**Kick-off: driverless stacker truck, 100 kg**

Small factories and parts stores want totes moved between stands without buying a full-size forklift. We will build them a light driverless stacker truck, 60 a year. Their own fitters will look after it with hand tools and parts from ordinary suppliers.

**The load and the stands**
- Totes are 800 x 600 x 220 mm and weigh up to 100 kg, centred. Surfaces that carry them must not shed paint or rust.
- The truck enters along the 800 mm side. Totes rest on two ledges 500 mm apart and 30 mm thick. Legs are 650 mm apart, and the floor between them is open for 900 mm.
- The lowest tote's underside is 320 mm up, the highest 1400 mm.

**The site**
- Indoor concrete, slopes to 2 degrees.
- Doors are 2.1 m high; ceilings over the stands are 2.8 m.
- Length up to 1400 mm, width up to 720 mm. Empty mass up to 320 kg, for the goods lift.
- Routes are 50 mm magnetic floor tape with radio tags. Chargers suit 25.6 V packs.

**Performance**
- Travel at 0.6 m/s or more with full load.
- Lowest position to top shelf in 20 s.
- Stop within 15 mm of the called position.
- Eight hours on a charge at 30 lifts an hour.

**Safety and service**
- People share the aisles, so ISO 3691-4 applies. The truck must stop short of a person in its path, and the load must stay up if power or a hose fails.
- A person must be able to drive it by hand, and to push it when it is dead.
- Wheel drives and battery must come out without turning the truck over.

**Cost**
Parts and labour should stay under 16,000 euros a truck at this volume, with no tooling that 60 a year can't repay. Processes and suppliers are open.

The designer's answer:

**Where the load's weight goes**

The tote puts 981 N at 400 mm ahead of whatever holds the forks. My first sketch is a counterbalanced truck. With 800 of fork in a 1400 length, the body is 600 long, its centre about 300 back. If the front axle stands 75 back, the tote's moment is 100 x 0.475 = 47.5 kg m. The full 320 kg allowance gives 320 x 0.225 = 72. Braking at 0.8 m/s² takes another 12 kg m with the tote 1.5 m up, and 13 for the truck's own mass at half a metre, so nothing is left.

The stands are open below, so I run a low deck under them and carry the tote over the truck's own wheels. The deck top is at 205 and the lowered forks at 283, under a tote at 320. The deck is about 557 wide at the fork shanks, which leaves 46 to each leg. With 280 kg of truck centred an estimated 186 behind the drive axle, and the tote 200 ahead of it, the common centre lies (100 x 200 - 280 x 186) / 380 = 84 behind the axle. The front castor wheels never come nearer than 379 ahead, so no ballast is needed.

**Driving on six supports**

Four castors carry the truck and two driven wheels steer it by their speed difference. Fixed drive wheels would lift off in a dip, so each sits on a sprung arm with 10 mm of travel up and down. The spring gives about 47 N/mm x 15 mm = 700 N. At 120 from the pivot, against the wheel's 200, that is 420 N on the tyre before the drive's own weight.

On a 2 degree slope the loaded truck needs 130 N plus about 75 N of rolling drag. On 150 mm wheels that is 205 x 0.075 / 2 = 7.7 N m each. A 0.64 N m servo through 30:1 is rated at 17 N m at the wheel, and 0.67 m/s asks only 85 rpm, or 2550 at the motor. Its 0.7 N m brake holds 21 N m. Two motors don't fit in line between the wheels, so the gearboxes are right-angled.

The mass lies far aft, so a forward start tends to lift the nose. I put the arm pivots behind the axle. Each newton of forward pull then takes 75/200 N off the drive tyre and leaves it on the castors. The price is grip in a reverse stop down the slope: about 180 N a wheel on 350 N of spring load, a friction of 0.5, and more in a dip, where the spring has opened. So the controller holds reversing to 0.3 m/s and brakes it at 0.2 m/s², which takes 225 + 30 = 255 mm and (380 x 0.2 + 130 - 75) / 2 = 66 N a wheel.

**A lift that fits under the door**

A ram pushing the carriage directly would need 1120 of stroke beneath a carriage whose top rests at 635. Chains over a rising head halve the stroke, but the head then needs a guide. I make that guide the inner stage of a two-stage mast. The ram strokes 650 and the forks 1300, to 1583.

The ram carries tote and carriage twice and the inner stage once. With 33 and 42 kg estimated for those, it needs 9.81 x (2 x 133 + 42) = 3.0 kN. On a 32 bore that is 3.8 MPa, against relief at 6. At 50 mm/s it takes 804 mm² x 50 = 2.4 l/min. A servo-driven screw would place the forks more finely, but it needs its own motor, brake and safety chain. One bought hydraulic unit brings motor, pump, check, relief and lowering valves, so the cost aim settles it. A burst valve in the ram's foot holds the load if the hose fails.

The chains lift 505 behind the load centre, so the carriage rollers resist 981 x 0.505 = 495 N m over 270, or 0.92 kN each before the carriage's own weight. A 6204 bearing carries that easily. The uprights are 80 x 30 channels with 10 mm walls. The tote bends each with 981 x 0.558 / 2 = 274 N m, about 12 MPa. I buy cold-drawn guide profile because its tracks need no milling over 1.7 m.

The forks are 80 x 40 x 3 stainless tube, polished, so nothing flakes onto the totes. At the shank each sees 490 x 0.42 = 206 N m, or 22 MPa. They hang on a 25 mm bar and lean on heel plates below it.

**Making sixty a year**

Castings or press tools would not repay themselves. The chassis, carriage and cabinet are mostly laser-cut, partly folded, welded and powder coated, so their shapes are flat plates and simple bends. Arms are 10 mm mild steel plate; wheels, axles and housings are turned; clevises, stops and bars are sawn and drilled. Guide rollers are case-hardened because they roll on bare steel. Only the hand grip and lead clamps are printed. The ram is made from honed tube and turned parts. Castors, gearboxes, servos, bearings, chain, hose and hydraulic power unit are catalogue parts.

**People in the aisle**

Two safety scanners look ahead and behind. Braking at 0.8 m/s² from 0.67 m/s takes 280 mm, plus 67 for a tenth of a second's response, inside a 600 mm protective field. Contact bumpers cover docking at 0.15 m/s. Reversing on the rear bumper alone is held to 0.07 m/s: at 0.2 m/s² that takes 12 + 7 = 19 mm of the 25 it can give. Buttons sit in sunk panels, so nothing rigid stands within the rear bumper's travel.

The flanks have no scanner; two more would strain the cost. I limit the wheel speed difference to 80 mm/s instead. Over the 370 track that is 12 degrees a second, and the tail's corner moves sideways at under 0.15 m/s.

An enabling switch in the joystick's grip permits hand driving. A held button releases both brakes for pushing, and the charging socket can feed it when the battery is flat.

**Leads, hose and getting at things**

Battery, motor and encoder leads pass the mast bulkhead on the right, the front sensors' leads on the left. The long runs are tied to the keel and the left battery wall, away from the tyres. The load sensor's lead runs over its own groove in a chain pulley. The hose bends at 41 radius, where 35 is allowed.

Welded frames are coated first. The drives are built on the bench and lowered onto dowels. Castors, scanners, bumpers and battery follow, then the mast with ram and carriage inside, then power unit and cabinet, and last wings, guard, deck, forks, hatch and door. For service the deck cover comes off seven screws. A drive lifts out upwards with the forks raised; the 186 wide battery passes the 192 gap between them. Raised forks first rest on a steel prop under the inner mast, not on oil alone. The prop is to come with each truck, but isn't in the model yet. It is 500 long and stands on a mast buffer, which holds the forks 1000 up. Like the ram it carries the carriage twice, 9.81 x (2 x 33 + 42) = 1060 N, and the buffer takes 1200. Both masses are estimates, so carriage and inner stage must be weighed before the prop is released.

**Check against the brief**

- Payload 100 kg: met by calculation, with 3.8 of 6 MPa in the ram and 22 MPa in forks that yield at about 210; a full load test is to come.
- Stands: met in height and width, with forks from 283 to 1583 for totes at 320 to 1400, and 46 beside each leg. In depth the bumper reaches up to 880 - 10 = 870 past the tote's near edge; where totes sit over the 900 of open floor must be checked.
- Clean carrying surfaces: met, polished stainless. The controller aims to stop 25 short of the tote, since the carriage's painted cheeks stand 9 ahead of the shanks at the height of its top edge on entry. The tote then rides about 25 further forward than in the sums above, which adds some 5% to the bending.
- Size: met, 1310 x 650 against 1400 x 720, 1890 high for 2100 doors, and 2540 raised under 2800.
- Mass: met on estimate, 280 kg against 320.
- Slope: drive and parking torque met, with 7.7 of 17 N m and 130 x 0.075 / 2 = 4.9 of 21; grip in a reverse stop to be tested.
- Speed: met forwards, 0.67 m/s against 0.6; reversing is held to 0.3, so routes must be run forwards.
- Lift time: met, 1087 / 100 + 30 / 10 = 14 s against 20, with the last 30 mm at creep.
- Stopping within 15 mm: to be tested.
- Tape, tags and charger: met, with two magnetic guide bars, a tag reader and a 25.6 V pack.
- Eight hours: 2050 Wh against roughly 225 W gives nine; to be tested.
- ISO 3691-4: to be tested. Stopping short of a person ahead or behind is met by calculation at travel speed. It is missed when docking, where the bumper has to touch first. There the front scanner must keep a short field between the stand's legs until the end of the open floor comes into it. The last stretch is left to the bumper; both lengths have to be worked out. The flanks are unguarded, so routes need 500 mm of free floor beside the tail's sweep, which the buyer has still to confirm. Where the truck turns on the spot, they need it beside the front bumper's, which reaches 700 from the axle's middle against the tail's 674.
- Load held without power or hose: met in layout, by check valve, closed lowering valve and burst valve; to be tested.
- Hand driving: met in layout.
- Pushing: the held button frees the brakes, but with a flat battery the brakes need the charger or a 24 V pack at the socket. That pack has to be added to the truck's kit. The push, 75 N on the level plus the gearboxes' drag, is to be tested.
- Removal of drives and battery: met in layout, both upwards, with 3 mm on each side of the battery; the prop has to be drawn first.
- Upkeep by the buyer's fitters: screws, bearings, seals and castors are standard or catalogue parts; a trial with hand tools is to come.
- Cost: not costed; parts and labour have to be added up against 16,000 euros before release. The bought hydraulic unit, drawn mast profile, two scanners and tool-free processes serve it.

With the front bumper right at the nose, the fork tips would stand only 18 behind its face, while a docking stop takes 14 + 15 = 29. A tote 25 + 15 = 40 ahead of the shanks would even overhang that face by 10. So the bumper stands 50 ahead of the nose, more than 10 + 29, on a rail that reaches out under it.

Some weak spots stay open. One set screw holds each fork sideways on its bar, and a hard knock may shift it up to 5 inwards, where the battery may jam; the bar needs a drilled seat for the screw's point. The guard's threads leave 0.1 mm of upright under the drill point, in a roller's track. The screws reach only 6 in, so the threads must be cut back from 7.5 to 6.5. One lead passes within 0.3 of a battery wall's edge and gets a sleeve there at assembly, which isn't drawn. Long panels have their edges broken by hand.

The model below doesn't have the front scanner's short docking field yet, and that holds up its release.

design.py (build123d, millimetres) builds the pieces and their assembly, and ends with product, the parts list, where each made piece names the folder of its shop programs. Its other words: bodies: what moves as one, the first standing still; joins: how the copies of a body hold; joints: a tree, each at 0 in the pose drawn; stops: copies that meet at the end of a range; couples: gears, screws, belts and cables; rolls: how it runs on the floor; springs: their two ends; cables: drawn only; order: each copy with the way it comes from, and how far; show: about six seconds of the product at work; along: threaded on before the wire is fixed; carries: the load of its use; yearly: how many are made in a year; spec: the ratings, loads, sizes and flows of such a product; drives: what moves each axis; tools: tool points with their payload. Part 1 of 5:

FILE: design.py
"""Light stacker AGV, 100 kg. x points to the fork tips, y to the left, z up; the origin lies on the floor under the drive axle."""

import math
from functools import cache

from build123d import *


SIDES = (-1, 1)  # right, left
UP, DOWN, FORE, AFT, LEFT, RIGHT = (0, 0, 1), (0, 0, -1), (1, 0, 0), (-1, 0, 0), (0, 1, 0), (0, -1, 0)
ON_BASE = (Align.CENTER, Align.CENTER, Align.MIN)
HANGING = (Align.CENTER, Align.CENTER, Align.MAX)

# Stock and fits
SKIN, THIN, SHEET, WEB, TIE, PLATE = 1.5, 2, 3, 5, 6, 10
LEAD_IN, PRESS, SEAT_FIT, BORE_FIT, SLIP, GLUE_GAP, SQUEEZE = 0.5, 0.04, 0.01, 0.02, 0.04, 0.2, 0.35
EDGE_BREAK = 0.3  # on the cut edges of pieces that are too long to tumble
PITCH = {3: 0.5, 4: 0.7, 5: 0.8, 6: 1, 8: 1.25, 10: 1.5, 12: 1.75}
CLEAR = {3: 3.4, 4: 4.5, 5: 5.5, 6: 6.6, 8: 9, 10: 11, 12: 13.5}
CLINCH = {3: (4.2, 6.3, 1.5), 4: (5.4, 7.9, 2)}  # hole, body, height
STANDOFF = {3: 4.2, 5: 7.1}
PANEL_HOLE, PANEL_THREAD, PANEL_COLLAR = 22.3, 22, 29  # IEC 60947-5-1, 22 mm
G14, G14_PITCH = 13.16, 1.337  # ISO 228, G1/4

# Body
ENDS_X, HEIGHT = (-630, 680), 1890
SKIRT_Z, DECK_Z = 28, 205
RIM_Z, FLOOR_Z = DECK_Z - SHEET, SKIRT_Z + WEB
NOSE_X, NOSE_Y, NOSE_R = 580, 210, 40
ROOT_X, ROOT_Y, ROOT_R = -75, 235, 100
WING_X, WING_Y, SHOULDER_Z, SHOULDER_R, WING_TOP_Y = (-550, -333), 325, 124, 24, 262
WING_SCREW_Z, WING_SCREW_PITCH, WING_BRACKET, SUNK_M4 = 68, 100, (130, 55), 9
WING_SCREWS = [sum(WING_X) / 2 + s * WING_SCREW_PITCH / 2 for s in SIDES]
REAR_X, REAR_Y = -590, 205
RECESS_Z, RECESS_END_X, RECESS_END_Z, RECESS_BACK = (52, 109), 538, 90, (500, 176)
DECK_SCREW_Z, DECK_SCREW_PITCH, SIDE_SCREWS_X, DECK_BRACKET = 185, 58, 127, (140, 22, 27)
DECK_NOTCH, WELL = (-310, 170), (-575, 172)  # the openings for the mast and under the cabinet
BUMPER_H, BUMPER_Y, REAR_BUMPER_TIP = 15, 169, (-592, 322)
BUMPER_X = NOSE_X + 50  # the front bumper's back: it stands ahead of the nose, so that it stops the truck before fork tips or tote touch
RAIL_LEDGE = 15  # the steel under a bumper ends so far from its back: 35 of the front one and 25 of the rear one can give
SCANNER_D, SCANNER_H, SCANNER_BASE, SCANNER_SCREWS = 64, 95, (80, 45), (25, 22)  # a certified scanner is 80 x 80 x 95
SCANNER_GAP, SCAN_PLANE, SCANNER_PLUG = 2, 67, (30, 8)  # the room round its body; its beam's and its plug's height from its base, and the plug's length
SCANNER_ROOM = SCANNER_BASE[0] + 2 * SCANNER_GAP
SCANNER_X = (NOSE_X - SHEET - SCANNER_ROOM / 2, REAR_X + SHEET + SCANNER_ROOM / 2)
SCANNER_Z = (RECESS_Z[0] + SHEET + SCANNER_H, SKIRT_Z)  # their bases: the front one hangs from a bracket, the rear one stands on the rear rail
SCANNER_HOLES = [(i * SCANNER_SCREWS[0], j * SCANNER_SCREWS[1]) for i in SIDES for j in SIDES]
SCANNER_BRACKET, RECESS_NICHE = (64, 470), (10, 50, 75)  # width, and where its joggle begins; depth and half widths of the wall's bay behind the scanner
REAR_SLOT = 44  # the rear scanner looks out between sill and wall, from wing to wing, 89 degrees to each side
REAR_SLOT_Z = [SCANNER_Z[1] + SCAN_PLANE + s * REAR_SLOT / 2 for s in SIDES]
PAN_DEEP, PAN_H = 22, 48  # buttons and isolator stand in sunk panels, so that nothing rigid lies within the rear bumper's travel

# Frame
BULKHEAD_X, FLANGE_Z, FLANGE_Y, AXLE_BULKHEAD_TOP = (-290, 83), 182, 146, 172
SEAT_Z, SEAT_Y, SEAT_WEB_Y, SHELF_END_X = 128, 300, 122, 466
SEAT_WEB_END_X = SCANNER_X[1] + 10  # out of the rear scanner's view
SEAT_TOP, DECK_POST_L = SEAT_Z + PLATE, 60
LIFTING_EYES = [(x, s * y) for x, y in ((-358, 225), (375, 52)) for s in SIDES]  # M12 for DIN 580 eye bolts, under the deck cover
LOOM_Y, LOOM_Z, LOOM_HOLE, LOOM_BORE, FRONT_LOOM = 183, 170, 40, 32, (129, 147)
KEEL_TOP, TIE_HOLE, TIE_Z, TIE_PITCH = 164, 7, (134, 158), 90  # the leads are tied to these holes, away from the tyres
REAR_LEADS, LEAD_HOLE, BUMPER_LEAD = (-500, -50, 28), 8, (12, 38)
CASTORS = [(x, s * y) for x, y in ((416, 130), (-492, 225)) for s in SIDES]
CASTOR_D, CASTOR_W, CASTOR_TRAIL, CASTOR_PLATE, CASTOR_HOLES, CASTOR_ROOM = 80, 20, 34, (85, 100, 3), (60, 80), 78
CASTOR_TWIN, CASTOR_CROWN = 13, 20  # each wheel's middle from the swivel's, and the radius of its tread
CASTOR_BOLTS = [(x + i * CASTOR_HOLES[0] / 2, y + j * CASTOR_HOLES[1] / 2) for x, y in CASTORS for i in SIDES for j in SIDES]
GUIDE_X, GUIDE, GUIDE_SCREW_Y = (512, -490), (20, 180, 17), 70
RAIL_SCREWS = ([(x, s * 130) for x in (515, 555) for s in SIDES], [(x, s * y) for x, y in ((-520, 100), (-572, 160)) for s in SIDES])
EDGE_SCREWS = ([(BUMPER_X + RAIL_LEDGE / 2, y) for y in (-130, 0, 130)], [(REAR_X - RAIL_LEDGE / 2, y) for y in (-180, 0, 180)] + [(-568, s * 295) for s in SIDES])
READER_X, READER, READER_EAR = 410, (60, 60, 14), 40
BRACKET_SCREWS = [(x, 0) for x in (405, 440)]
BATTERY_X, BATTERY = 196, (300, 186, 145)  # it lifts out between the lowered forks
BATTERY_PAD, PAD_GAP, TOP_PAD_Y, SIDE_PAD_Z = (30, 30, 6), 4, 70, 85  # foam pads hold it on every side and from above
BAY_X, BAY_Y = [BATTERY_X + s * (BATTERY[0] / 2 + PAD_GAP) for s in SIDES], BATTERY[1] / 2 + PAD_GAP
BAY_WALL_X, BAY_WALL_L, BAY_STOP_W, STRAP_W, STRAP_PITCH, STRAP_SCREW_Y = 190, 280, 140, 30, 170, 123
STRAP_X = [BAY_WALL_X + s * STRAP_PITCH / 2 for s in SIDES]
STRAP_SCREWS = [(x, s * STRAP_SCREW_Y) for x in STRAP_X for s in SIDES]
BUFFER_H, BUFFER_STUD, ARM_BUFFER, MAST_BUFFER = 15, 10, (20, 6), (40, 8)  # diameter and thread

# Wheel drive; lengths along the axle count outward from the gearbox flange
WHEEL_D, WHEEL_W, CORE_D, CORE_RECESS = 150, 50, 126, 106
AXLE_Z, ARM_Y = WHEEL_D / 2, 123
FLANGE_FACE_Y = ARM_Y - PLATE / 2
# The arms lead: their pivots lie behind the axle, so that a forward start or a stop in reverse presses the nose down
ARM_L, ARM_HUB_R, ARM_END_R, ARM_HALF, HORN, ARM_SWING = 200, 45, 22, 21, (15, 156.5), 2.85
PILOT_D, BOLT_CIRCLE, MOTOR_FRAME, MOTOR_SHAFT, RATIO = 50, 70, 60, 14, 30  # 60 mm servo flange
FLANGE_BOLTS = [(i * BOLT_CIRCLE / 8**0.5, j * BOLT_CIRCLE / 8**0.5) for i in SIDES for j in SIDES]
MOTOR_X, MOTOR_DEPTH, MOTOR_L, BRAKE_L, ENCODER_L, COUPLING_SCREW = 58, 77, 84, 34, 26, 18
MOTOR_Y = FLANGE_FACE_Y - MOTOR_DEPTH
HUB_BEARING, SPACER_L, SPACER_D = (25, 52, 15), 8, 32  # 6205
HOUSING_FLANGE, HOUSING_D, HOUSING_SPIGOT, HOUSING_BORE = (82, 8), 61, 4, 44
BEARING_A = PLATE + HOUSING_FLANGE[1]
BEARING_B = BEARING_A + HUB_BEARING[2] + SPACER_L
CLIP_AT = BEARING_B + HUB_BEARING[2]
WEB_AT, WEB_L, WHEEL_AT = CLIP_AT + SPACER_L, 20, 42
INPUT_D, INPUT_END, COLLAR_D, WHEEL_BORE, AXLE_THREAD, AXLE_END = 16, -24, 31, 22, 16, 105
KEYS = {"input": (5, 20, 3, INPUT_D, -12), "wheel": (6, 14, 3.5, WHEEL_BORE, WEB_AT + WEB_L / 2)}  # DIN 6885: width, length, depth, shaft, place
CLEVIS, CLEVIS_BOLTS, CLEVIS_DOWEL = (80, 55, 8, 84), (20, 30), (8, 16)  # width, depth, wall, length
PAD_TOP, PIVOT_X = FLOOR_Z + PLATE, -ARM_L
CLEVIS_HOLES, CLEVIS_DOWELS = ([(i * CLEVIS_BOLTS[1], j * CLEVIS_BOLTS[0]) for i in SIDES for j in across_it] for across_it in (SIDES, (0,)))
PIN_SCREW = ((CLEVIS[0] - CLEVIS[2]) / 2, 16)  # in the middle of a cheek; its length
PIN_D, PIN_HEAD, BUSH, BOSS_D = 16, (22, 4), (22, 16, 28, 3), 32
BOSS_L, PIN_GRIP = CLEVIS[0] - 2 * CLEVIS[2] - 2 * BUSH[3] - 0.8, CLEVIS[0] + 0.6
SPRING_X, SPRING_D, SPRING_WIRE, SPRING_COILS, SPRING_PRELOAD, SPRING_SEAT = -80, 40, 6, 7, 15, (4, 27, 10)
SPRING_Z = AXLE_Z + ARM_HALF + SPRING_SEAT[0]
SPRING_L = FLANGE_Z - SPRING_SEAT[0] - SPRING_Z
DROOP_STOP_X, SPRING_RAIL, RAIL_LUG_L, RAIL_END = -90, (40, 12), 30, 15
RAIL_BOLTS = [(x, j * 10) for x in (BULKHEAD_X[0] + WEB + RAIL_LUG_L - 13, BAY_WALL_X - BAY_WALL_L / 2 + RAIL_END) for j in SIDES]
RAIL_BOLT_L = 35  # they take 8 of thread with the spring still free, and draw it down

# Mast. The uprights are cold-drawn guide profile, 60 +0.2 between the flanges; their tracks stay bare and are greased
MAST_X, CHANNEL, OUTER_Y, INNER_Y, OUTER_TOP, STROKE = -358, (80, 30, 10), 163, 127, 1765, 650
MAST_BACK, MAST_FRONT = MAST_X - CHANNEL[0] / 2, MAST_X + CHANNEL[0] / 2
FOOT_X, FOOT_Y, FOOT_T = (-428, -291), 170, 15
FOOT_TOP = SEAT_TOP + FOOT_T
INNER_FOOT, MAST_BUFFER_Y = FOOT_TOP + BUFFER_H, INNER_Y - MAST_BUFFER[0] / 2
SHOE = (50, 30, 20)  # with the upright's web it covers a buffer's whole top
MAST_BOLTS = [(x, s * y) for x in (-412, -306) for y in (40, 100) for s in SIDES]
MAST_DOWELS, DOWEL_D = [(-412, s * 70) for s in SIDES], 10
UPPER_TIE_Z, LUG_L, LOWER_TIE = (1693, 1738), 77, (150, 632, 702)  # the guard's lower edge bears on the lower tie, all along
TIE_X = MAST_BACK - THIN  # the ties stand clear of the inner mast
INNER_TIE_Z, INNER_TIE_H = (215, 600), 50
CROSSBAR_Z, CROSSBAR_H = 1861, 25
MAST_ROLLER_Z, CARRIAGE_ROLLER_Z = (230, 1000), (320, 590)
ROLLER_BEARING, ROLLER_D, ROLLER_LIP, STUB_COLLAR, PAD = (20, 47, 14), 59.5, (41, 2.5), (26, 5), (18, 2.5, 8, 9)  # 6204
SHIM = (8.06, 14, 1)  # DIN 988 under each thrust pad: 0 to 2 are fitted, in steps of 0.1, to leave 0.5 a side on the welded frames
BEARING_CORNER, ROLLER_CORNER = 1, 0.8  # a 6204's or 6205's corner clears the radius at the bottom of its seat
STUB_END, ROLLER_BORE = STUB_COLLAR[1] + ROLLER_BEARING[2] + 3, ROLLER_BEARING[1] - BORE_FIT  # N7
END_STOP, END_STOP_SCREW, OVERTRAVEL = (40, 16, 16), 11, 10  # the carriage stays clear of its stops, however the chains are set
END_STOP_Z = [z + s * (ROLLER_D / 2 + OVERTRAVEL + END_STOP[2] / 2) for s, z in zip(SIDES, (CARRIAGE_ROLLER_Z[0], CARRIAGE_ROLLER_Z[1] + STROKE))]
SIDE_Z, SIDE_BLOCK, SIDE_BLOCK_X, SIDE_SENSOR, SIDE_SENSOR_X, SIDE_SCREW = 895, (45, 15, 54), -343, (26, 29, 44), -353, 14
REED_Z, REED_Y, MAGNET_Y, REED, REED_SCREW = 1630, -148, -115, (8, 28, 20), 8
REED_LEAD = (CHANNEL[2] / 2 - OUTER_Y, REED_Z + 7, 4.5)  # y, z and bore of its way through the upright's web
SWITCH_X, SWITCH_TRIPS = -376, (3, STROKE - 60, STROKE - 3)  # the ram's stroke at home, slow and top
ROLLER_REACH = round(math.sqrt((ROLLER_D / 2) ** 2 - (SWITCH_X - MAST_X) ** 2))  # a switch trips on the upper roller's rim
SWITCH_Z = [MAST_ROLLER_Z[1] + trip + way * ROLLER_REACH for trip, way in zip(SWITCH_TRIPS, (-1, 1, 1))]
GUARD_Y, GUARD_Z, GUARD_T, GUARD_GAP, GUARD_LEAD_Z = 155, (694, 1688), 6, THIN + WEB, 1670
GUARD_ROWS, GUARD_PITCH = 4, 305
GUARD_SCREWS = [(s * 144, 735 + k * GUARD_PITCH) for k in range(GUARD_ROWS) for s in SIDES]
CLAMP_H, CLAMP_Y, CLAMP_GAP = 12, (138, 150.5), 3.8  # the lead clamps' foot, and the gap that squeezes a 4 mm lead
WIRE_UNIT, WIRE_UNIT_AT, WIRE_UNIT_EAR, WIRE_X = (50, 44, 44), (-330, -58), 30, -315

# Ram, head and chains
BARREL_D, BORE_D, BORE_PLAY, ROD_D, ROD_GROUND, BARREL_TOP = 40, 32, 0.08, 20, 19.9, 1570
MOUTH_D, MOUTH_L, SEAL_LEAD_IN = 33, 39, 2  # the seal passes the barrel's cross holes untouched, then enters on 14 degrees
ROD_LEAD_IN = (19, 2)  # for the wiper
BASE_D, BASE_H, BASE_SPIGOT, PORT_Z, PORT_DEEP, OIL_WAY = 56, 44, 12, FOOT_TOP + 24, 13, 8
PORT_FLAT, PORT_RING, BLEED_RING = 25.5, (13.5, 18, 1.5), (4.2, 8, 1)  # DIN 7603 A copper rings
BLEED_Z, BLEED_FACE, BLEED_L = 835, (12, 0.45), 4  # just under the piston seal's lowest place; the length and depth of its ring's flat; the screw ends inside the wall
STOP_TUBE, STOP_PILOT, STOP_GAP, RAM_WASHER = (22, 2), 6, 6, (8.4, 24, 2)  # EN 10305-4; the piston's washer lands on it 6 below home, with the seal 10 above the bleed hole
BREATHER_DOWN, BREATHER = 34, (8, 5, 3.5)  # hexagon, head, thread
GLAND_HEAD, GLAND_L, GLAND_SCREW, WIPER = 20, 30, 14, (28, 5)
PISTON_Z, PISTON_L, PISTON_STUD, CUP = BARREL_TOP - GLAND_L - STROKE, 30, 18, (22, 7)
SOCKET_D, SOCKET_H, SOCKET_FLOOR = 34, 37, 12
ROD_L = CROSSBAR_Z - SOCKET_FLOOR - PISTON_Z
HEAD, HEAD_AT, CROSS_PIN_Z, CROSS_PIN_D, CROSS_PIN_SINK = (50, 80, 50), (-351, 1774), 1762, 8, 11
PULLEY_X, PULLEY_Z, PULLEY_D, PULLEY_PILOT, PULLEY_COLLAR = -346, 1780, 92, 20, 6
HEAD_TOP = HEAD_AT[1] + HEAD[2] / 2
# The keeper's gap over the pulley's rim is less than the lead; over the groove it leaves 14.5, where the chain's path needs 12.32
KEEPER_W, KEEPER_Y, KEEPER_GAP, KEEPER_LIP, KEEPER_SCREW = 40, (20, 40, 78), 3.5, 26, (13, 28)  # y of its foot's edge, its riser and its lip
CHAIN_D, CHAIN_PIN_D, CHAIN_ROOT = 12, 5.09, 70  # leaf chain ISO 4347 LH0822: pitch 12.7, plates 12.07 x 2.08, 11.1 over its pins; the groove's root is over five pitches across
CHAIN_R, CHAIN_Y, CHAIN_GROOVE, LEAD_Y, LEAD_D = (CHAIN_ROOT + CHAIN_D) / 2, 66, 13, 51, 4
ANCHOR_HEAD, ANCHOR_STUD, ANCHOR_SLOT, ANCHOR_PIN, ANCHOR_RISE = (20, 20), 48, (4.5, 13), (5.15, 14), 12  # ISO 4347 clevis for the chain's two inner plates and its pin
CHAIN_PIN_GRIP = ANCHOR_HEAD[0] + 0.4
ANCHOR_BAR, ANCHOR_BAR_SCREW_Y = (28, 158, 20), 28
UNIT_AT, UNIT_D, MANIFOLD_Z, MANIFOLD_H, UNIT_BOLTS, TANK_L, PUMP_MOTOR_L = (-498, 97), 100, 345, 56, 41, 160, 170
UNIT_BRACKET, UNIT_FOOT_BOLT = (110, 45, 372), (35, 18)  # width, foot, top
HOSE_D, HOSE_BORE, HOSE_END, FITTING_AF, VALVE_L, ELBOW_DROP = 12, 6, 34, 19, 38, 24

# Carriage and forks
SIDE_PLATE_Y, CARRIAGE_X, CARRIAGE_Z, CARRIAGE_BACK = 91, -278, (262, 635), -385
CHEEK_Y, CHEEK_NOSE_X, CHEEK_Z, CHEEK_KNEE, CHEEK_FOOT_X, HOOD_R, HOOD_LIP_Z = 177, -183, (350, 598), (-227, 430), -246, 24, 566
CROSS_PLATE_H, HEEL_Z, HEEL_INNER_Y = 50, (275, 347), 75
APRON_X, APRON_Z, YOKE = -290, (342, 395), (30, 20)
LOAD_SENSOR, LOAD_SENSOR_Y, LOAD_SENSOR_Z, LOAD_SENSOR_SCREW = (20, 44, 70), 32, 292, (12, 352)
BAR_D, BAR_HOLE, BAR_Z, LUG_R = 25, 25.5, 560, 22
BAR_PIN, BAR_PIN_Y = (5, 40), SIDE_PLATE_Y - PLATE - 3  # ISO 8752, inside each lug
FORK_W, FORK_H, FORK_WALL, FORK_R, FORK_Y, FORK_Z = 80, 40, 3, 4, 136, 283
HEEL_X, TIP_X, TAPER_X, TIP_END_X, TIP_R, TIP_RISE = -240, 455, 517, 612, 18, 18
BAR_X = HEEL_X + FORK_H / 2

# Cabinet
CAB_X, CAB_Y, CAB_TOP, CAB_KNEE_X, CAB_SLOPE, CAB_R = (-585, -406), 200, 692, -470, 15, 2
CAB_REAR_TOP = CAB_TOP - (CAB_KNEE_X - CAB_X[0]) * math.tan(math.radians(CAB_SLOPE))
DOOR_Z, DOOR_OPENING, DOOR_LAP = 405, (330, 330), 20
DOOR_SCREWS = [(s * (DOOR_OPENING[0] / 2 + 11), DOOR_Z + z) for z in (-150, 0, 150) for s in SIDES]
HATCH_AT, HATCH_OPENING, HATCH = (-495, 470), 130, (150, 170)  # in the left side, over the board
HATCH_SCREWS = [(HATCH_AT[0] + i * 45, HATCH_AT[1] + j * (HATCH_OPENING / 2 + 11)) for i in SIDES for j in SIDES]
CAB_FOOT, CAB_FEET_X, CAB_BOLT_Z = (40, 168, 245), (-540, -450), 185  # width, foot and top of the tongues that pass through the rear deck
CAB_INSIDE = CAB_Y - SKIN
BUTTON_Z, BUTTON_PITCH, BUTTON_PANEL = 618, 44, 320
BUTTONS = {name: (k - 3) * BUTTON_PITCH for k, name in enumerate(("right stop", "key", "reset", "release", "lamp", "buzzer", "left stop"))}
INLET_Z, INLET_PANEL = 170, (-112, 116)  # its middle and width
INLETS = {"isolator": INLET_PANEL[0] - 23, "charge": INLET_PANEL[0] + 27}
SCREEN_DOWN, SCREEN, SCREEN_CUT, SCREEN_SCREWS = 60, (88, 140, 4), (72, 112, 30), (72, 128)
AERIAL_AT, AERIAL_THREAD = (-436, 165), 12
GRIP_DOWN, GRIP_Y, GRIP_SOCKET, GRIP_SPIGOT, GRIP_BORE = 20, -165, (27, 21, 23, 34), (10, 18), 8
GRIP_BUTTON, GRIP_BOOT, GRIP_SEAT = (16, 22), (19, 9), (12, 13)  # the enabling switch under the thumb: body, boot, and its seat from the grip's end and middle
STICK_DEEP, STICK_BALL, STICK_PIVOT, STICK_COLLAR, STICK_TILT, STICK_BORE = 45, 16, 6, (24, 10), 12, (4.5, 8)  # the joystick under the grip
GRIP_PLATE = (3, 112, 33)  # the plate's ends down the slope, and its reach inward of the grip
GRIP_ROWS = [(0, 0, -CAB_SLOPE, 18), (-3, 18, -3, 18), (0, 40, 16, 18), (8, 57, 32, 21), (17, 67, 46, 27), (27, 74, 54, 35), (37, 81, 56, 35)]  # forward, up, lean, diameter

# Control plate
PANEL_Y, PANEL_Z, PANEL_STANDOFF = 164, (225, 630), 10
PANEL_X = CAB_X[1] - PANEL_STANDOFF - THIN
PANEL_SCREWS = [(s * 154, z) for z in (292, 540) for s in SIDES]
MODULES = {  # y, z, width, height, depth, ears above and below
    "controller": (-65, 592, 160, 60, 45, False), "radio": (100, 592, 70, 60, 22, False),
    "right drive": (-135, 355, 35, 90, 85, True), "left drive": (-92, 355, 35, 90, 85, True),
    "main contactor": (-45, 355, 42, 60, 55, True), "pump controller": (5, 355, 44, 90, 55, True),
    "main fuse": (-110, 248, 70, 28, 45, False), "minus bar": (-10, 248, 60, 28, 45, False)}
EAR = 7
DIN_AT, DIN_L, DIN = (-50, 480), 220, (35, 27, 7.5, 1)  # EN 60715 top-hat rail
DIN_DEVICES = {"converter": (-127, 40, 90), "precharge": (-85, 18, 60), "control fuse": (-66, 18, 60), "charge fuse": (-47, 18, 60), "safety": (-2, 68, 90)}  # y, width, depth
DIN_DEVICE_H = 80
BOARD, BOARD_HOLES, BOARD_STANDOFF = (110, 90, 1.6), (100, 80), 6
TAB_Y, TAB_END_X, TAB_H = 152, HATCH_AT[0] - BOARD[0] / 2 - 4, BOARD[1] + 12  # the plate's folded tab carries the board, 40 inside the hatch
BOARD_PLUGS = {"supply": (48, 22), "bus": (48, 4), "lamp": (2, 38), "buzzer": (-8, 38)}
BOARD_INPUTS = "height encoder, rear guide, right side, reed, load, left side, tag reader, front guide, spare, top, slow, home".split(", ")
BOARD_PLUGS |= {name: (11 * (3.5 - k % 8), -38 + 10 * (k // 8)) for k, name in enumerate(BOARD_INPUTS)}


# ---------------------------------------------------------------- Sketch and feature helpers


def at(origin, z_dir=UP, x_dir=None):
    """The place at origin whose z axis is z_dir."""
    return Location(Plane(origin, x_dir or (LEFT if abs(z_dir[0]) > 0.99 else FORE), z_dir))


def both(half):
    """An outline that is symmetric about the x axis, from the corners of its right half."""
    return [*half, *[(x, -y, *r) for x, y, *r in reversed(half)]]


def across(half):
    """An outline that is symmetric about the sketch's upright axis."""
    return [*half, *[(-u, v, *r) for u, v, *r in reversed(half)]]


def outline(corners):
    """A polygon; a corner's third value is its radius."""
    points = [c[:2] for c in corners]
    turning = sum(a[0] * b[1] - a[1] * b[0] for a, b in zip(points, points[1:] + points[:1]))
    with BuildSketch() as sketch:
        Polygon(*(points if turning > 0 else points[::-1]), align=None)
        for u, v, *radius in corners:
            if radius and radius[0]:
                fillet(sketch.vertices().sort_by_distance((u, v, 0))[0], radius[0])
    return sketch.sketch


def shifted(points, by, closed=False):
    """The line that runs beside points, by so much to their left."""
    p, out = [Vector(*c[:2]) for c in points], []
    for i, here in enumerate(p):
        ways = [(b - a).normalized() for a, b, there in ((p[i - 1], here, closed or i > 0), (here, p[(i + 1) % len(p)], closed or i < len(p) - 1)) if there]
        a, b = (Vector(-w.Y, w.X) for w in (ways[0], ways[-1]))
        corner = here + (a + b) * (by / (1 + a.dot(b)))
        out.append((corner.X, corner.Y))
    return out


def folded(path, t):
    """The section of a folded sheet. path is one face, t the thickness to its left, a corner's third value the inside radius."""
    near, far = [], []
    for i, (c, other) in enumerate(zip(path, shifted(path, t))):
        radii = (0, 0)
        if len(c) > 2:
            a, b = path[i - 1], path[i + 1]
            turn = (c[0] - a[0]) * (b[1] - c[1]) - (c[1] - a[1]) * (b[0] - c[0])
            radii = (c[2] + abs(t), c[2]) if turn * t > 0 else (c[2], c[2] + abs(t))
        near.append((*c[:2], radii[0]))
        far.append((*other, radii[1]))
    return outline(near + far[::-1])


def raise_from(plane, sketch, start, end, mode=Mode.ADD):
    """Extrudes a sketch that lies on plane from start to end along the plane's normal."""
    extrude(plane.offset(start) * sketch, end - start, dir=plane.z_dir, mode=mode)


def turn(profile):
    """Revolves a profile of (radius, z) about the z axis."""
    revolve(Plane.XZ * outline(profile), Axis.Z)


def block(x, y, z, mode=Mode.ADD):
    """A box between two x, two y and two z."""
    with Locations((sum(x) / 2, sum(y) / 2, sum(z) / 2)):
        Box(*(abs(b - a) for a, b in (x, y, z)), mode=mode)


def pin(start, along, d, length, mode=Mode.ADD):
    with Locations(at(start, along)):
        Cylinder(d / 2, length, align=ON_BASE, mode=mode)


def drill(starts, along, d, depth, sink=0):
    """Holes from the points starts; sink is the diameter of a 90 degree countersink."""
    with Locations(*[at(p, along) for p in starts]):
        Cylinder(d / 2, depth, align=ON_BASE, mode=Mode.SUBTRACT)
        if sink:
            Cone(sink / 2, d / 2, (sink - d) / 2, align=ON_BASE, mode=Mode.SUBTRACT)


def tap_blind(starts, along, d, depth, pitch=None):
    """Blind threads, with the core hole two pitches deeper."""
    pitch = pitch or PITCH[d]
    drill(starts, along, d, depth)
    drill(starts, along, round(d - pitch, 1), depth + 2 * pitch)


def break_edges(sheet, t, size, where=lambda middle: True):
    """Chamfers the cut edges of a sheet that is t thick, but not its screw holes; size 0 leaves them as cut."""
    def square(edge):
        normals = [face.normal_at(edge @ 0.5) for face in sheet.faces() if any(edge.is_same(own) for own in face.edges())]
        return abs(normals[0].dot(normals[-1])) < 0.5

    if size:
        chamfer([edge for edge in sheet.edges() if edge.length > t + 0.05 and not edge.is_closed and where(edge @ 0.5) and square(edge)], size)


def punch(points, d):
    """Round holes in the sketch that is open."""
    with Locations(*points):
        Circle(d / 2, mode=Mode.SUBTRACT)


def window(centre, width, height, radius):
    with Locations(centre):
        RectangleRounded(width, height, radius, mode=Mode.SUBTRACT)


def plan_at(line, x=None, y=None):
    """The point of the line through two corners that has this x, or this y."""
    (x0, y0), (x1, y1) = line
    return (x, y0 + (y1 - y0) * (x - x0) / (x1 - x0)) if y is None else (x0 + (x1 - x0) * (y - y0) / (y1 - y0), y)


# The body's plan, outside and inside the sheet: rear corner, wing's two corners, wing root, nose
PLAN = both([(REAR_X, -REAR_Y), (WING_X[0], -WING_Y), (WING_X[1], -WING_Y), (ROOT_X, -ROOT_Y), (NOSE_X, -NOSE_Y)])
INSIDE = shifted(PLAN, SHEET, closed=True)
WING_INSIDE = shifted([(WING_Y, SKIRT_Z), (WING_Y, SHOULDER_Z), (WING_TOP_Y, RIM_Z)], SHEET)
SIDE_LINE, FACET_LINE, REAR_LINE = INSIDE[3:5], INSIDE[2:4], INSIDE[0:2]
SIDE_ANGLE = math.atan2(ROOT_Y - NOSE_Y, NOSE_X - ROOT_X)


def half_width(x):
    """Half the room between the walls at x."""
    return -plan_at(SIDE_LINE if x > INSIDE[3][0] else FACET_LINE, x=x)[1]


def shoulder(steps=4):
    """Points (y, z) up the inside of a wing, from where it begins to lean in."""
    (y, _), (_, z), top = WING_INSIDE
    lean = math.atan2(y - top[0], top[1] - z)
    z -= SHOULDER_R * math.tan(lean / 2)
    return [(y - SHOULDER_R * (1 - math.cos(lean * k / steps)), z + SHOULDER_R * math.sin(lean * k / steps)) for k in range(steps + 1)] + [top]


def trim_to_wing(corner, toward):
    """Cuts the wall that runs from a wing's corner toward another corner down to the wing's slope."""
    way = (Vector(*toward) - Vector(*corner)).normalized()
    edge = [((abs(corner[1]) - y) / abs(way.Y), z) for y, z in shoulder()]
    above = outline([(-5, edge[0][1]), *edge, (edge[-1][0], DECK_Z), (-5, DECK_Z)])
    raise_from(Plane((*corner, 0), way, (way.Y, -way.X, 0)), above, -2 * SHEET, 2 * SHEET, Mode.SUBTRACT)


# Where the deck's three brackets lie against the skirt: z points outward through the screws
DECK_BRACKETS = [at((SIDE_SCREWS_X, s * half_width(SIDE_SCREWS_X), DECK_SCREW_Z), (math.sin(SIDE_ANGLE), s * math.cos(SIDE_ANGLE), 0), (-s * math.cos(SIDE_ANGLE), math.sin(SIDE_ANGLE), 0)) for s in SIDES]
DECK_BRACKETS.append(at((NOSE_X - SHEET, 0, DECK_SCREW_Z), FORE, LEFT))
DECK_SCREWS = [place * Pos(k * DECK_SCREW_PITCH, 0) for place, ks in zip(DECK_BRACKETS, (SIDES, SIDES, (-1, 0, 1))) for k in ks]
# The cabinet's slope: x runs up it, from its knee
SLOPE = at((CAB_KNEE_X, 0, CAB_TOP)) * Rot(0, -CAB_SLOPE, 0)
SCREEN_PLACE, GRIP_PLACE = SLOPE * Pos(-SCREEN_DOWN, 0), SLOPE * Pos(-GRIP_DOWN, GRIP_Y)
SCREEN_FIXINGS = [SCREEN_PLACE * Pos(i * SCREEN_SCREWS[0] / 2, j * SCREEN_SCREWS[1] / 2) for i in SIDES for j in SIDES]
GRIP_FOOT = (GRIP_PLACE * Pos(0, 0, GRIP_SOCKET[3])).position
GRIP_SECTIONS = [Pos(x, 0, z) * Rot(0, lean, 0) for x, z, lean, _ in GRIP_ROWS]
THUMB = GRIP_SECTIONS[-1] * at((0, GRIP_SEAT[1], -GRIP_SEAT[0]), LEFT)
MODULE_SCREWS = [(y, z + s * (h / 2 + EAR)) if upright else (y + s * (w / 2 + EAR), z) for y, z, w, h, _, upright in MODULES.values() for s in SIDES]
DIN_SCREWS = [(DIN_AT[0] + s * (DIN_L / 2 - 10), DIN_AT[1]) for s in SIDES]
BOARD_SCREWS = [(HATCH_AT[0] + i * BOARD_HOLES[0] / 2, HATCH_AT[1] + j * BOARD_HOLES[1] / 2) for i in SIDES for j in SIDES]


# ---------------------------------------------------------------- Chassis


def make_floor():
    with BuildPart() as floor:
        with BuildSketch():
            add(outline(both([(*INSIDE[0], SHEET), INSIDE[1], INSIDE[2], (*INSIDE[3], ROOT_R + SHEET), (*INSIDE[4], NOSE_R - SHEET)])))
            punch(CASTORS, 2 * CASTOR_ROOM)
            for s in SIDES:
                window((0, s * (FLANGE_FACE_Y + 42)), WHEEL_D + 2, 112, 10)  # wheel, hub and swing arm
            window(((FOOT_X[0] + BULKHEAD_X[0]) / 2 - 1, 0), BULKHEAD_X[0] - FOOT_X[0], 2 * SEAT_WEB_Y - 12, 8)  # to the mast's bolts
            for x in GUIDE_X:
                window((x, 0), GUIDE[0] + 6, GUIDE[1] + 10, 4)
            window((SCANNER_X[1], 0), 2 * (GUIDE_X[1] - SCANNER_X[1]), SCANNER_ROOM, 4)  # the rear scanner comes up through it
            window((READER_X, 0), READER[0] + 2, READER[1] + 2, 4)
            punch(RAIL_SCREWS[0] + RAIL_SCREWS[1], 5)
            punch([(READER_X + s * READER_EAR, 0) for s in SIDES], 4)
            punch([(DROOP_STOP_X, s * ARM_Y) for s in SIDES], 6)
        extrude(amount=WEB)
    return floor.part


def make_mast_bulkhead():
    side = half_width(BULKHEAD_X[0] + WEB)
    slope = [shoulder()[-2], WING_INSIDE[2]]
    with BuildPart() as bulkhead:
        with BuildSketch(Plane.YZ):
            add(outline(across([(side, FLOOR_Z), plan_at(slope, x=side), slope[1], (slope[1][0], RIM_Z)])))
            punch([(s * LOOM_Y, LOOM_Z) for s in SIDES], LOOM_HOLE)
        extrude(amount=WEB)
    return bulkhead.part


def make_keel():  # carries the leads between the two drives, and backs the battery's rear stop
    back, front = BULKHEAD_X[0] + WEB, BAY_X[0] - WEB
    with BuildPart() as keel:
        with BuildSketch(Plane.XZ):
            add(outline([(back, FLOOR_Z), (front, FLOOR_Z), (front, KEEL_TOP, 10), (back, KEEL_TOP)]))
            punch([(front - 30 - k * TIE_PITCH, TIE_Z[0]) for k in range(3)], TIE_HOLE)
        extrude(amount=WEB / 2, both=True)
    return keel.part


def make_battery_wall():  # its flange carries the straps and a spring rail's front end; it serves on either side
    with BuildPart() as wall:
        raise_from(Plane.YZ, folded([(BAY_Y, FLOOR_Z), (BAY_Y, FLANGE_Z, WEB), (FLANGE_Y, FLANGE_Z)], -WEB), -BAY_WALL_L / 2, BAY_WALL_L / 2)
        drill([(s * (x - BAY_WALL_X), ARM_Y + y, FLANGE_Z) for x, y in RAIL_BOLTS[2:] for s in SIDES], DOWN, 6, WEB)
        drill([(s * STRAP_PITCH / 2, STRAP_SCREW_Y, FLANGE_Z) for s in SIDES], DOWN, 5, WEB)
        drill([(s * TIE_PITCH / 2, BAY_Y, z) for s in SIDES for z in TIE_Z], LEFT, TIE_HOLE, WEB)
    return wall.part


def make_battery_stop():
    with BuildPart() as stop:
        with BuildSketch(Plane.YZ):
            Rectangle(BAY_STOP_W, SEAT_Z - FLOOR_Z, align=(Align.CENTER, Align.MIN))
        extrude(amount=WEB)
    return stop.part


def make_axle_bulkhead():  # from a battery wall to the skirt
    inner, outer = BAY_Y + WEB, half_width(BULKHEAD_X[1] + WEB)
    with BuildPart() as bulkhead:
        with BuildSketch(Plane.YZ):
            add(outline([(inner, FLOOR_Z), (outer, FLOOR_Z), (outer, AXLE_BULKHEAD_TOP), (inner, AXLE_BULKHEAD_TOP)]))
            punch([FRONT_LOOM], LOOM_HOLE)
        extrude(amount=WEB / 2, both=True)
    return bulkhead.part


def make_pivot_pad():
    with BuildPart() as pad:
        with BuildSketch():
            add(outline(both([(BULKHEAD_X[0] + WEB - PIVOT_X, -CLEVIS[0] / 2), (CLEVIS[3] / 2 + WEB, -CLEVIS[0] / 2, 6)])))
            punch(CLEVIS_HOLES, 8)
        extrude(amount=PLATE)
        drill([(x, y, PLATE) for x, y in CLEVIS_DOWELS], DOWN, CLEVIS_DOWEL[0], PLATE, CLEVIS_DOWEL[0] + 2 * LEAD_IN)
    return pad.part


def make_rail_lug():
    width, t = SPRING_RAIL
    with BuildPart() as lug:
        Box(RAIL_LUG_L, width, t, align=(Align.MIN, Align.CENTER, Align.MAX))
        drill([(x - BULKHEAD_X[0] - WEB, y, 0) for x, y in RAIL_BOLTS[:2]], DOWN, 6, t)
    return lug.part


def make_seat_web():
    length, height = BULKHEAD_X[0] - SEAT_WEB_END_X, SEAT_Z - FLOOR_Z
    with BuildPart() as web:
        with BuildSketch(Plane.XZ):
            Rectangle(length, height, align=(Align.MAX, Align.MIN))
            punch([(-length * k / 4, height / 2) for k in (2, 3)], 45)
        extrude(amount=WEB / 2, both=True)
    return web.part


def make_mast_seat():
    with BuildPart() as seat:
        with BuildSketch():
            add(outline(both([(*INSIDE[0], SHEET), plan_at(REAR_LINE, y=-SEAT_Y), (BULKHEAD_X[0], -SEAT_Y)])))
            punch(CASTOR_BOLTS[8:] + [(UNIT_AT[0] + s * UNIT_FOOT_BOLT[0], UNIT_FOOT_BOLT[1]) for s in SIDES], 8)
            punch(MAST_BOLTS, CLEAR[12])
            punch([(MAST_X, 0)], 40)
            punch([REAR_LEADS[:2]], REAR_LEADS[2])
            punch(LIFTING_EYES[:2], 12)
        extrude(amount=PLATE)
        drill([(x, y, PLATE) for x, y in MAST_DOWELS], DOWN, DOWEL_D, PLATE, DOWEL_D + 2 * LEAD_IN)
    return seat.part


def make_castor_shelf():
    with BuildPart() as shelf:
        with BuildSketch():
            add(outline(both([(x, -half_width(x)) for x in (BAY_X[1], SHELF_END_X)])))
            punch(CASTOR_BOLTS[:8], 8)
            punch(BRACKET_SCREWS, 5)
            punch(LIFTING_EYES[2:], 12)
        extrude(amount=PLATE)
    return shelf.part


def make_skirt(edge_break=EDGE_BREAK):
    low, high = RECESS_Z
    lean = math.degrees(SIDE_ANGLE)
    centre = (NOSE_X - NOSE_R, -plan_at(shifted(PLAN[3:5], NOSE_R), x=NOSE_X - NOSE_R)[1])
    bevel = outline([(-edge_break - 1, -1), (1, -1), (1, edge_break + 1)])  # breaks the slot's top edge
    with BuildPart() as skirt:
        raise_from(Plane.XY, folded(both([INSIDE[2], (*INSIDE[3], ROOT_R), (*INSIDE[4], NOSE_R - SHEET)]), -SHEET), SKIRT_Z, RIM_Z)
        trim_to_wing(INSIDE[2], INSIDE[3])
        trim_to_wing(INSIDE[7], INSIDE[6])
        # The scanner's slot; its top edge falls away round the corners
        block((RECESS_END_X, NOSE_X + 1), (-ROOT_Y, ROOT_Y), (0, RECESS_END_Z), Mode.SUBTRACT)
        block((centre[0], NOSE_X + 1), (-centre[1], centre[1]), (low, high), Mode.SUBTRACT)
        for s in SIDES:
            rays = [(s * math.radians(90 - lean) * k / 6, high + (RECESS_END_Z - high) * k / 6) for k in range(7)]
            cuts = [(Plane((centre[0], s * centre[1], 0), (math.cos(a), math.sin(a), 0), (math.sin(a), -math.cos(a), 0)), z) for a, z in rays]
            loft([plane * outline([(NOSE_R - 8, low + 1), (NOSE_R + 5, low + 1), (NOSE_R + 5, z), (NOSE_R - 8, z)]) for plane, z in cuts], ruled=True, mode=Mode.SUBTRACT)
            if edge_break:
                loft([plane * (Pos(NOSE_R, z) * bevel) for plane, z in cuts], mode=Mode.SUBTRACT)
        if edge_break:
            raise_from(Plane.XZ, Pos(NOSE_X, high) * bevel, -centre[1], centre[1], Mode.SUBTRACT)
        with Locations(*DECK_SCREWS):
            Cylinder(CLEAR[4] / 2, 4 * SHEET, mode=Mode.SUBTRACT)
        break_edges(skirt, SHEET, edge_break, lambda p: p.X < RECESS_END_X + 1 or p.Z > high + 1)
    return skirt.part


def make_nose_sill(edge_break=EDGE_BREAK):
    with BuildPart() as sill:
        raise_from(Plane.XY, folded(both([plan_at(SIDE_LINE, x=RECESS_END_X), (*INSIDE[4], NOSE_R - SHEET)]), -SHEET), SKIRT_Z, RECESS_Z[0])
        drill([(NOSE_X, *BUMPER_LEAD)], AFT, LEAD_HOLE, SHEET)
        break_edges(sill, SHEET, edge_break)
    return sill.part


def rear_strip(low, high):
    """Sheet across the tail, from wing to wing."""
    raise_from(Plane.XY, folded(both([INSIDE[1], (*INSIDE[0], SHEET)]), SHEET), low, high)


def make_rear_sill(edge_break=EDGE_BREAK):
    with BuildPart() as sill:
        rear_strip(SKIRT_Z, REAR_SLOT_Z[0])
        drill([(REAR_X, REAR_LEADS[1], BUMPER_LEAD[1])], FORE, LEAD_HOLE, SHEET)
        break_edges(sill, SHEET, edge_break)
    return sill.part


def make_rear_wall(edge_break=EDGE_BREAK):
    with BuildPart() as wall:
        rear_strip(REAR_SLOT_Z[1], RIM_Z)
        trim_to_wing(INSIDE[1], INSIDE[0])
        trim_to_wing(INSIDE[8], INSIDE[9])
        with BuildSketch(Plane.YZ.offset(REAR_X)):
            with Locations((INLET_PANEL[0], INLET_Z)):
                RectangleRounded(INLET_PANEL[1], PAN_H, THIN)
        extrude(amount=SHEET, mode=Mode.SUBTRACT)
        break_edges(wall, SHEET, edge_break, lambda p: abs(p.Y) < WING_Y - SHOULDER_R)  # up to the wings' shoulders
    return wall.part


def sunk_panel(width, wall, holes):
    """A folded pan behind an opening in a wall of this thickness. Its face looks toward -x from the origin; holes are the y of its 22 mm devices."""
    rim_x = wall - PAN_DEEP
    for plane, span, length in ((Plane.XY, width, PAN_H), (Plane.XZ, PAN_H, width)):
        raise_from(plane, folded(both([(rim_x, -span / 2), (0, -span / 2, THIN)]), -THIN), THIN - length / 2, length / 2 - THIN)
    drill([(0, y, 0) for y in holes], FORE, PANEL_HOLE, THIN)


def make_inlet_panel():
    middle, width = INLET_PANEL
    with BuildPart() as panel:
        sunk_panel(width, SHEET, [y - middle for y in INLETS.values()])
    return panel.part


def wing(side):
    """The wing's inside face, bounded by the rear wall and the skirt's facet, thickened outward."""
    arc = [(side * y, z) for y, z in shoulder(2)]
    with BuildLine(Plane.YZ.offset(REAR_X)) as section:
        Line((arc[0][0], SKIRT_Z), arc[0])
        ThreePointArc(*arc[:3])
        Line(arc[2], arc[3])
    room = Solid.extrude(outline(INSIDE[:1] + [(INSIDE[1][0] + 0.5 * (INSIDE[1][0] - INSIDE[0][0]), INSIDE[1][1] + 0.5 * (INSIDE[1][1] - INSIDE[0][1])), plan_at(FACET_LINE, y=-WING_Y - 20), INSIDE[3]]).face(), (0, 0, DECK_Z))
    room = room.mirror(Plane.XZ) if side > 0 else room
    skin = Shell([f for edge in section.edges() for f in Face.extrude(edge, (ROOT_X - REAR_X, 0, 0)).intersect(room).faces()])
    return max((Solid.thicken(skin, t) for t in (SHEET, -SHEET)), key=lambda solid: side * solid.center().Y)


def make_right_wing(edge_break=EDGE_BREAK):
    with BuildPart() as right:
        add(wing(-1))
        drill([(x, -WING_Y, WING_SCREW_Z) for x in WING_SCREWS], LEFT, CLEAR[4], SHEET, SUNK_M4)  # ISO 10642 M4
        break_edges(right, SHEET, edge_break)
    return right.part


def make_left_wing(edge_break=EDGE_BREAK):
    with BuildPart() as left:
        add(make_right_wing(edge_break), mode=Mode.ADD)
        mirror(about=Plane.XZ, mode=Mode.REPLACE)
    return left.part


def make_wing_bracket():
    length, height = WING_BRACKET
    with BuildPart() as bracket:
        with BuildSketch(Plane.XZ):
            add(outline(across([(length / 2, 0), (length / 2, height, 10)])))
            punch([(s * WING_SCREW_PITCH / 2, WING_SCREW_Z - FLOOR_Z) for s in SIDES], 4)
        extrude(amount=WEB / 2, both=True)
    return bracket.part


def recess_back(behind=0):
    """The right half of the recess's back wall from its middle part on: a shallow bay makes room for the scanner."""
    depth, inner, outer = RECESS_NICHE
    return [(RECESS_BACK[0] - behind, -outer, SHEET), (RECESS_BACK[0] - behind - depth, -inner, SHEET)]


def recess_plate():
    back = RECESS_BACK[0] - 2 * SHEET
    return outline(both([*recess_back(2 * SHEET)[::-1], (back, -RECESS_BACK[1] - 6), plan_at(SIDE_LINE, x=RECESS_END_X - 16), (*INSIDE[4], NOSE_R - SHEET)]))


def make_recess_floor(edge_break=EDGE_BREAK):
    with BuildPart() as plate:
        raise_from(Plane.XY, recess_plate(), 0, SHEET)
        break_edges(plate, SHEET, edge_break)
    return plate.part


def make_recess_roof():
    with BuildPart() as plate:
        with BuildSketch():
            add(recess_plate())
            window((SCANNER_X[0] + SCANNER_ROOM / 2, 0), 2 * SCANNER_ROOM, SCANNER_ROOM, 4)
        extrude(amount=SHEET)
    return plate.part


def make_recess_wall():
    end = (RECESS_END_X - 2, -half_width(RECESS_END_X) + 2.5)
    with BuildPart() as wall:
        raise_from(Plane.XY, folded(both([end, (RECESS_BACK[0], -RECESS_BACK[1], SHEET), *recess_back()]), SHEET), 0, RECESS_Z[1] - RECESS_Z[0])
    return wall.part


def make_rear_deck():
    with BuildPart() as deck:
        with BuildSketch():
            add(outline(both([PLAN[0], plan_at(PLAN[:2], y=-WING_TOP_Y), (CAB_X[1], -WING_TOP_Y), (CAB_X[1], -WELL[1]), (WELL[0], -WELL[1], 10)])))
            with Locations(*[(x, s * (CAB_INSIDE - TIE / 2)) for x in CAB_FEET_X for s in SIDES]):
                Rectangle(CAB_FOOT[0] + 1, TIE + 1, mode=Mode.SUBTRACT)
        extrude(amount=SHEET)
    return deck.part


def make_deck_post():  # carries the cabinet
    with BuildPart() as post:
        with BuildSketch(Plane.XZ):
            Rectangle(DECK_POST_L, RIM_Z - SEAT_TOP, align=(Align.CENTER, Align.MIN))
            punch([(0, CAB_BOLT_Z - SEAT_TOP)], CLEAR[6])
        extrude(amount=WEB / 2, both=True)
    return post.part

def make_deck_cover(edge_break=EDGE_BREAK):
    back = CAB_X[1] + 0.5
    half = [(DECK_NOTCH[0], -DECK_NOTCH[1], 4), (back, -DECK_NOTCH[1]), (back, -WING_TOP_Y), plan_at(PLAN[2:4], y=-WING_TOP_Y), (*PLAN[3], ROOT_R), (*PLAN[4], NOSE_R)]
    with BuildPart() as cover:
        raise_from(Plane.XY, outline(both(half)), 0, SHEET)
        break_edges(cover, SHEET, edge_break)
    return cover.part


def make_deck_bracket():
    length, width, height = DECK_BRACKET
    top = RIM_Z - DECK_SCREW_Z
    with BuildPart() as bracket:
        raise_from(Plane.YZ, folded([(top - height, 0), (top, 0, THIN), (top, -width)], -THIN), -length / 2, length / 2)
        drill([(k * DECK_SCREW_PITCH, 0, 0) for k in (-1, 0, 1)], DOWN, CLINCH[4][0], THIN)
    return bracket.part


def make_front_rail():  # stainless, so that the guide bar reads the tape through it
    y = BUMPER_Y - 4
    with BuildPart() as rail:
        with BuildSketch():
            add(outline(both([(GUIDE_X[0] - 15, -y, 8), (BUMPER_X + RAIL_LEDGE, -y, 8)])))
            punch(RAIL_SCREWS[0] + EDGE_SCREWS[0], CLEAR[5])
            punch([(GUIDE_X[0], s * GUIDE_SCREW_Y) for s in SIDES], CLEAR[4])
        extrude(amount=SHEET)
    return rail.part


def make_rear_rail():
    ledge, y = shifted([PLAN[-1], *PLAN[:2]], -RAIL_LEDGE)[1:], 4 - REAR_BUMPER_TIP[1]
    inner = WING_X[0] + 5
    with BuildPart() as rail:
        with BuildSketch():
            add(outline(both([(*ledge[0], 20), (*plan_at(ledge, y=y), 5), (inner, y, 5), (inner, -SEAT_WEB_Y, 10), (GUIDE_X[1] + 25, -SEAT_WEB_Y, 8)])))
            punch(CASTORS[2:], 2 * CASTOR_ROOM)
            punch(RAIL_SCREWS[1] + EDGE_SCREWS[1], CLEAR[5])
            punch([(GUIDE_X[1], s * GUIDE_SCREW_Y) for s in SIDES] + [(SCANNER_X[1] + x, y) for x, y in SCANNER_HOLES], CLEAR[4])
        extrude(amount=SHEET)
    return rail.part


def make_scanner_bracket():
    (width, joggle), rise = SCANNER_BRACKET, SCANNER_Z[0] - SEAT_TOP
    path = [(BRACKET_SCREWS[0][0] - 20, 0), (joggle, 0, SHEET), (joggle + rise, rise, SHEET), (SCANNER_X[0] + SCANNER_SCREWS[0] + 10, rise)]
    with BuildPart() as bracket:
        raise_from(Plane.XZ, folded(path, SHEET), -width / 2, width / 2)
        drill([(x, y, 0) for x, y in BRACKET_SCREWS], UP, CLEAR[5], SHEET)
        drill([(SCANNER_X[0] + x, y, rise) for x, y in SCANNER_HOLES], UP, CLEAR[4], SHEET)
    return bracket.part


def make_battery_strap():
    with BuildPart() as strap:
        with BuildSketch():
            RectangleRounded(STRAP_W, 2 * STRAP_SCREW_Y + STRAP_W, 6)
            punch([(0, s * STRAP_SCREW_Y) for s in SIDES], CLEAR[5])
        extrude(amount=SHEET)
    return strap.part


# ---------------------------------------------------------------- Wheel drive


def make_swing_arm():
    with BuildPart() as arm:
        with BuildSketch() as flat:
            Circle(ARM_HUB_R)
            Rectangle(ARM_L, 2 * ARM_HALF, align=(Align.MIN, Align.CENTER))
            Rectangle(2 * HORN[0], HORN[1] - AXLE_Z, align=(Align.CENTER, Align.MIN))
            with Locations((ARM_L, 0)):
                Circle(ARM_END_R)
            fillet([v for v in flat.vertices() if abs(math.hypot(v.X, v.Y) - ARM_HUB_R) < 0.01 and (abs(v.X) > 1 and abs(v.Y) > 1)], 10)
            punch([(ARM_L, 0)], BOSS_D + 0.3)
            punch([(0, 0)], PILOT_D)
            punch(FLANGE_BOLTS, CLEAR[5])
        extrude(amount=PLATE)
        tap_blind([(-SPRING_X, ARM_HALF, PLATE / 2)], RIGHT, 5, 13)
    return arm.part


def rim(r, z, dr, dz, size=LEAD_IN):
    """The two ends of a chamfer at the corner (r, z), reached along the radius and left along the axis."""
    return [(r + dr * size, z), (r, z + dz * size)]


def sleeve(bore, d, length):
    """The profile of a chamfered ring."""
    a, b = bore / 2, d / 2
    return [*rim(b, 0, -1, 1), *rim(b, length, -1, -1)[::-1], *rim(a, length, 1, -1), *rim(a, 0, 1, 1)[::-1]]


def relief(r, z0, z1, depth):
    """A groove in a round face of radius r; its depth is negative in a bore."""
    return [(r, z0), (r - depth, z0), (r - depth, z1), (r, z1)]


BOSS_PROFILE = sleeve(BUSH[0], BOSS_D, BOSS_L)
SPACER_PROFILE = sleeve(HUB_BEARING[0] + 0.1, SPACER_D, SPACER_L)
PIVOT_PIN_PROFILE = [(0, -PIN_HEAD[1]), *rim(PIN_HEAD[0] / 2, -PIN_HEAD[1], -1, 1), (PIN_HEAD[0] / 2, 0), ((PIN_D - SLIP) / 2, 0),
                     *relief((PIN_D - SLIP) / 2, PIN_GRIP, PIN_GRIP + 1.1, 0.38), *rim((PIN_D - SLIP) / 2, PIN_GRIP + 4, -1, -1, 1)[::-1], (0, PIN_GRIP + 4)]  # DIN 471 groove
SPRING_SEAT_PROFILE = [(CLEAR[5] / 2, 0), *rim(SPRING_D / 2, 0, -1, 1), (SPRING_D / 2, SPRING_SEAT[0]), (SPRING_SEAT[1] / 2, SPRING_SEAT[0]),
                       *rim(SPRING_SEAT[1] / 2, SPRING_SEAT[0] + SPRING_SEAT[2], -1, -1, 1.5)[::-1], (CLEAR[5] / 2, SPRING_SEAT[0] + SPRING_SEAT[2])]
HOUSING_END = CLIP_AT + 6.5
HOUSING_PROFILE = [*rim((PILOT_D - SLIP) / 2, PLATE - HOUSING_SPIGOT, -1, 1), *relief((PILOT_D - SLIP) / 2, PLATE - 1.5, PLATE, 0.4)[:3], *rim(HOUSING_FLANGE[0] / 2, PLATE, -1, 1),
                   *rim(HOUSING_FLANGE[0] / 2, BEARING_A, -1, -1)[::-1], (HOUSING_D / 2, BEARING_A), *rim(HOUSING_D / 2, HOUSING_END, -1, -1)[::-1], *rim(HUB_BEARING[1] / 2, HOUSING_END, 1, -1, 1),
                   *relief(HUB_BEARING[1] / 2, CLIP_AT + 2.15, CLIP_AT, -1.5), (HUB_BEARING[1] / 2, BEARING_A), (HOUSING_BORE / 2, BEARING_A), *rim(HOUSING_BORE / 2, PLATE - HOUSING_SPIGOT, 1, 1)[::-1]]  # DIN 472 groove
THREAD_AT = WEB_AT + WEB_L - 0.5
AXLE_PROFILE = [(0, INPUT_END), *rim((INPUT_D - SLIP) / 2, INPUT_END, -1, 1, 1), ((INPUT_D - SLIP) / 2, BEARING_A - 12), *rim(COLLAR_D / 2, BEARING_A - 12, -1, 1), (COLLAR_D / 2, BEARING_A),
                ((HUB_BEARING[0] + SEAT_FIT) / 2, BEARING_A), *rim((HUB_BEARING[0] + SEAT_FIT) / 2, WEB_AT - 2, -1, -1)[::-1], ((WHEEL_BORE - SLIP) / 2, WEB_AT - 2), *rim((WHEEL_BORE - SLIP) / 2, THREAD_AT, -1, -1)[::-1],
                *relief(AXLE_THREAD / 2, THREAD_AT, THREAD_AT + 3.5, 1.3)[1:], *rim(AXLE_THREAD / 2, AXLE_END, -1, -1, 1.3)[::-1], (0, AXLE_END)]
CORE_WEB = (WEB_AT - WHEEL_AT, WEB_AT - WHEEL_AT + WEB_L)
CORE_PROFILE = [*rim(CORE_D / 2, 0, -1, 1, 1), *rim(CORE_D / 2, WHEEL_W, -1, -1, 1)[::-1], *rim(CORE_RECESS / 2, WHEEL_W, 1, -1, 1), (CORE_RECESS / 2, CORE_WEB[1]), *rim(WHEEL_BORE / 2, CORE_WEB[1], 1, -1),
                *rim(WHEEL_BORE / 2, CORE_WEB[0], 1, 1)[::-1], (CORE_RECESS / 2, CORE_WEB[0]), *rim(CORE_RECESS / 2, 0, 1, 1, 1)[::-1]]


def make_arm_boss():
    with BuildPart() as boss:
        turn(BOSS_PROFILE)
    return boss.part


def channel(width, depth, wall):
    """A channel's section, its back on the x axis."""
    return outline(across([(width / 2, 0), (width / 2, depth), (width / 2 - wall, depth), (width / 2 - wall, wall)]))


def make_clevis():  # it lies on its back, so that its bolts are driven from above and the whole drive lifts off two dowels
    width, depth, wall, length = CLEVIS
    with BuildPart() as clevis:
        raise_from(Plane.XY, channel(width, depth, wall), -length / 2, length / 2)
        drill([(-width / 2, AXLE_Z - PAD_TOP, 0)], FORE, PIN_D, width, PIN_D + 2 * LEAD_IN)
        drill([(v, 0, u) for u, v in CLEVIS_HOLES], LEFT, CLEAR[8], wall)
        drill([(v, 0, u) for u, v in CLEVIS_DOWELS], LEFT, CLEVIS_DOWEL[0], wall, CLEVIS_DOWEL[0] + 2 * LEAD_IN)
        drill([(PIN_SCREW[0], depth, 0)], RIGHT, 4, depth - AXLE_Z + PAD_TOP)  # holds the pin against turning
    return clevis.part


def make_pivot_pin():
    with BuildPart() as pivot:
        turn(PIVOT_PIN_PROFILE)
    return pivot.part


def make_spring_seat():
    with BuildPart() as seat:
        turn(SPRING_SEAT_PROFILE)
    return seat.part


def make_spring():
    with BuildPart() as spring:
        Cylinder(SPRING_D / 2, SPRING_L, align=ON_BASE)
        Hole(SPRING_D / 2 - SPRING_WIRE)
    return spring.part
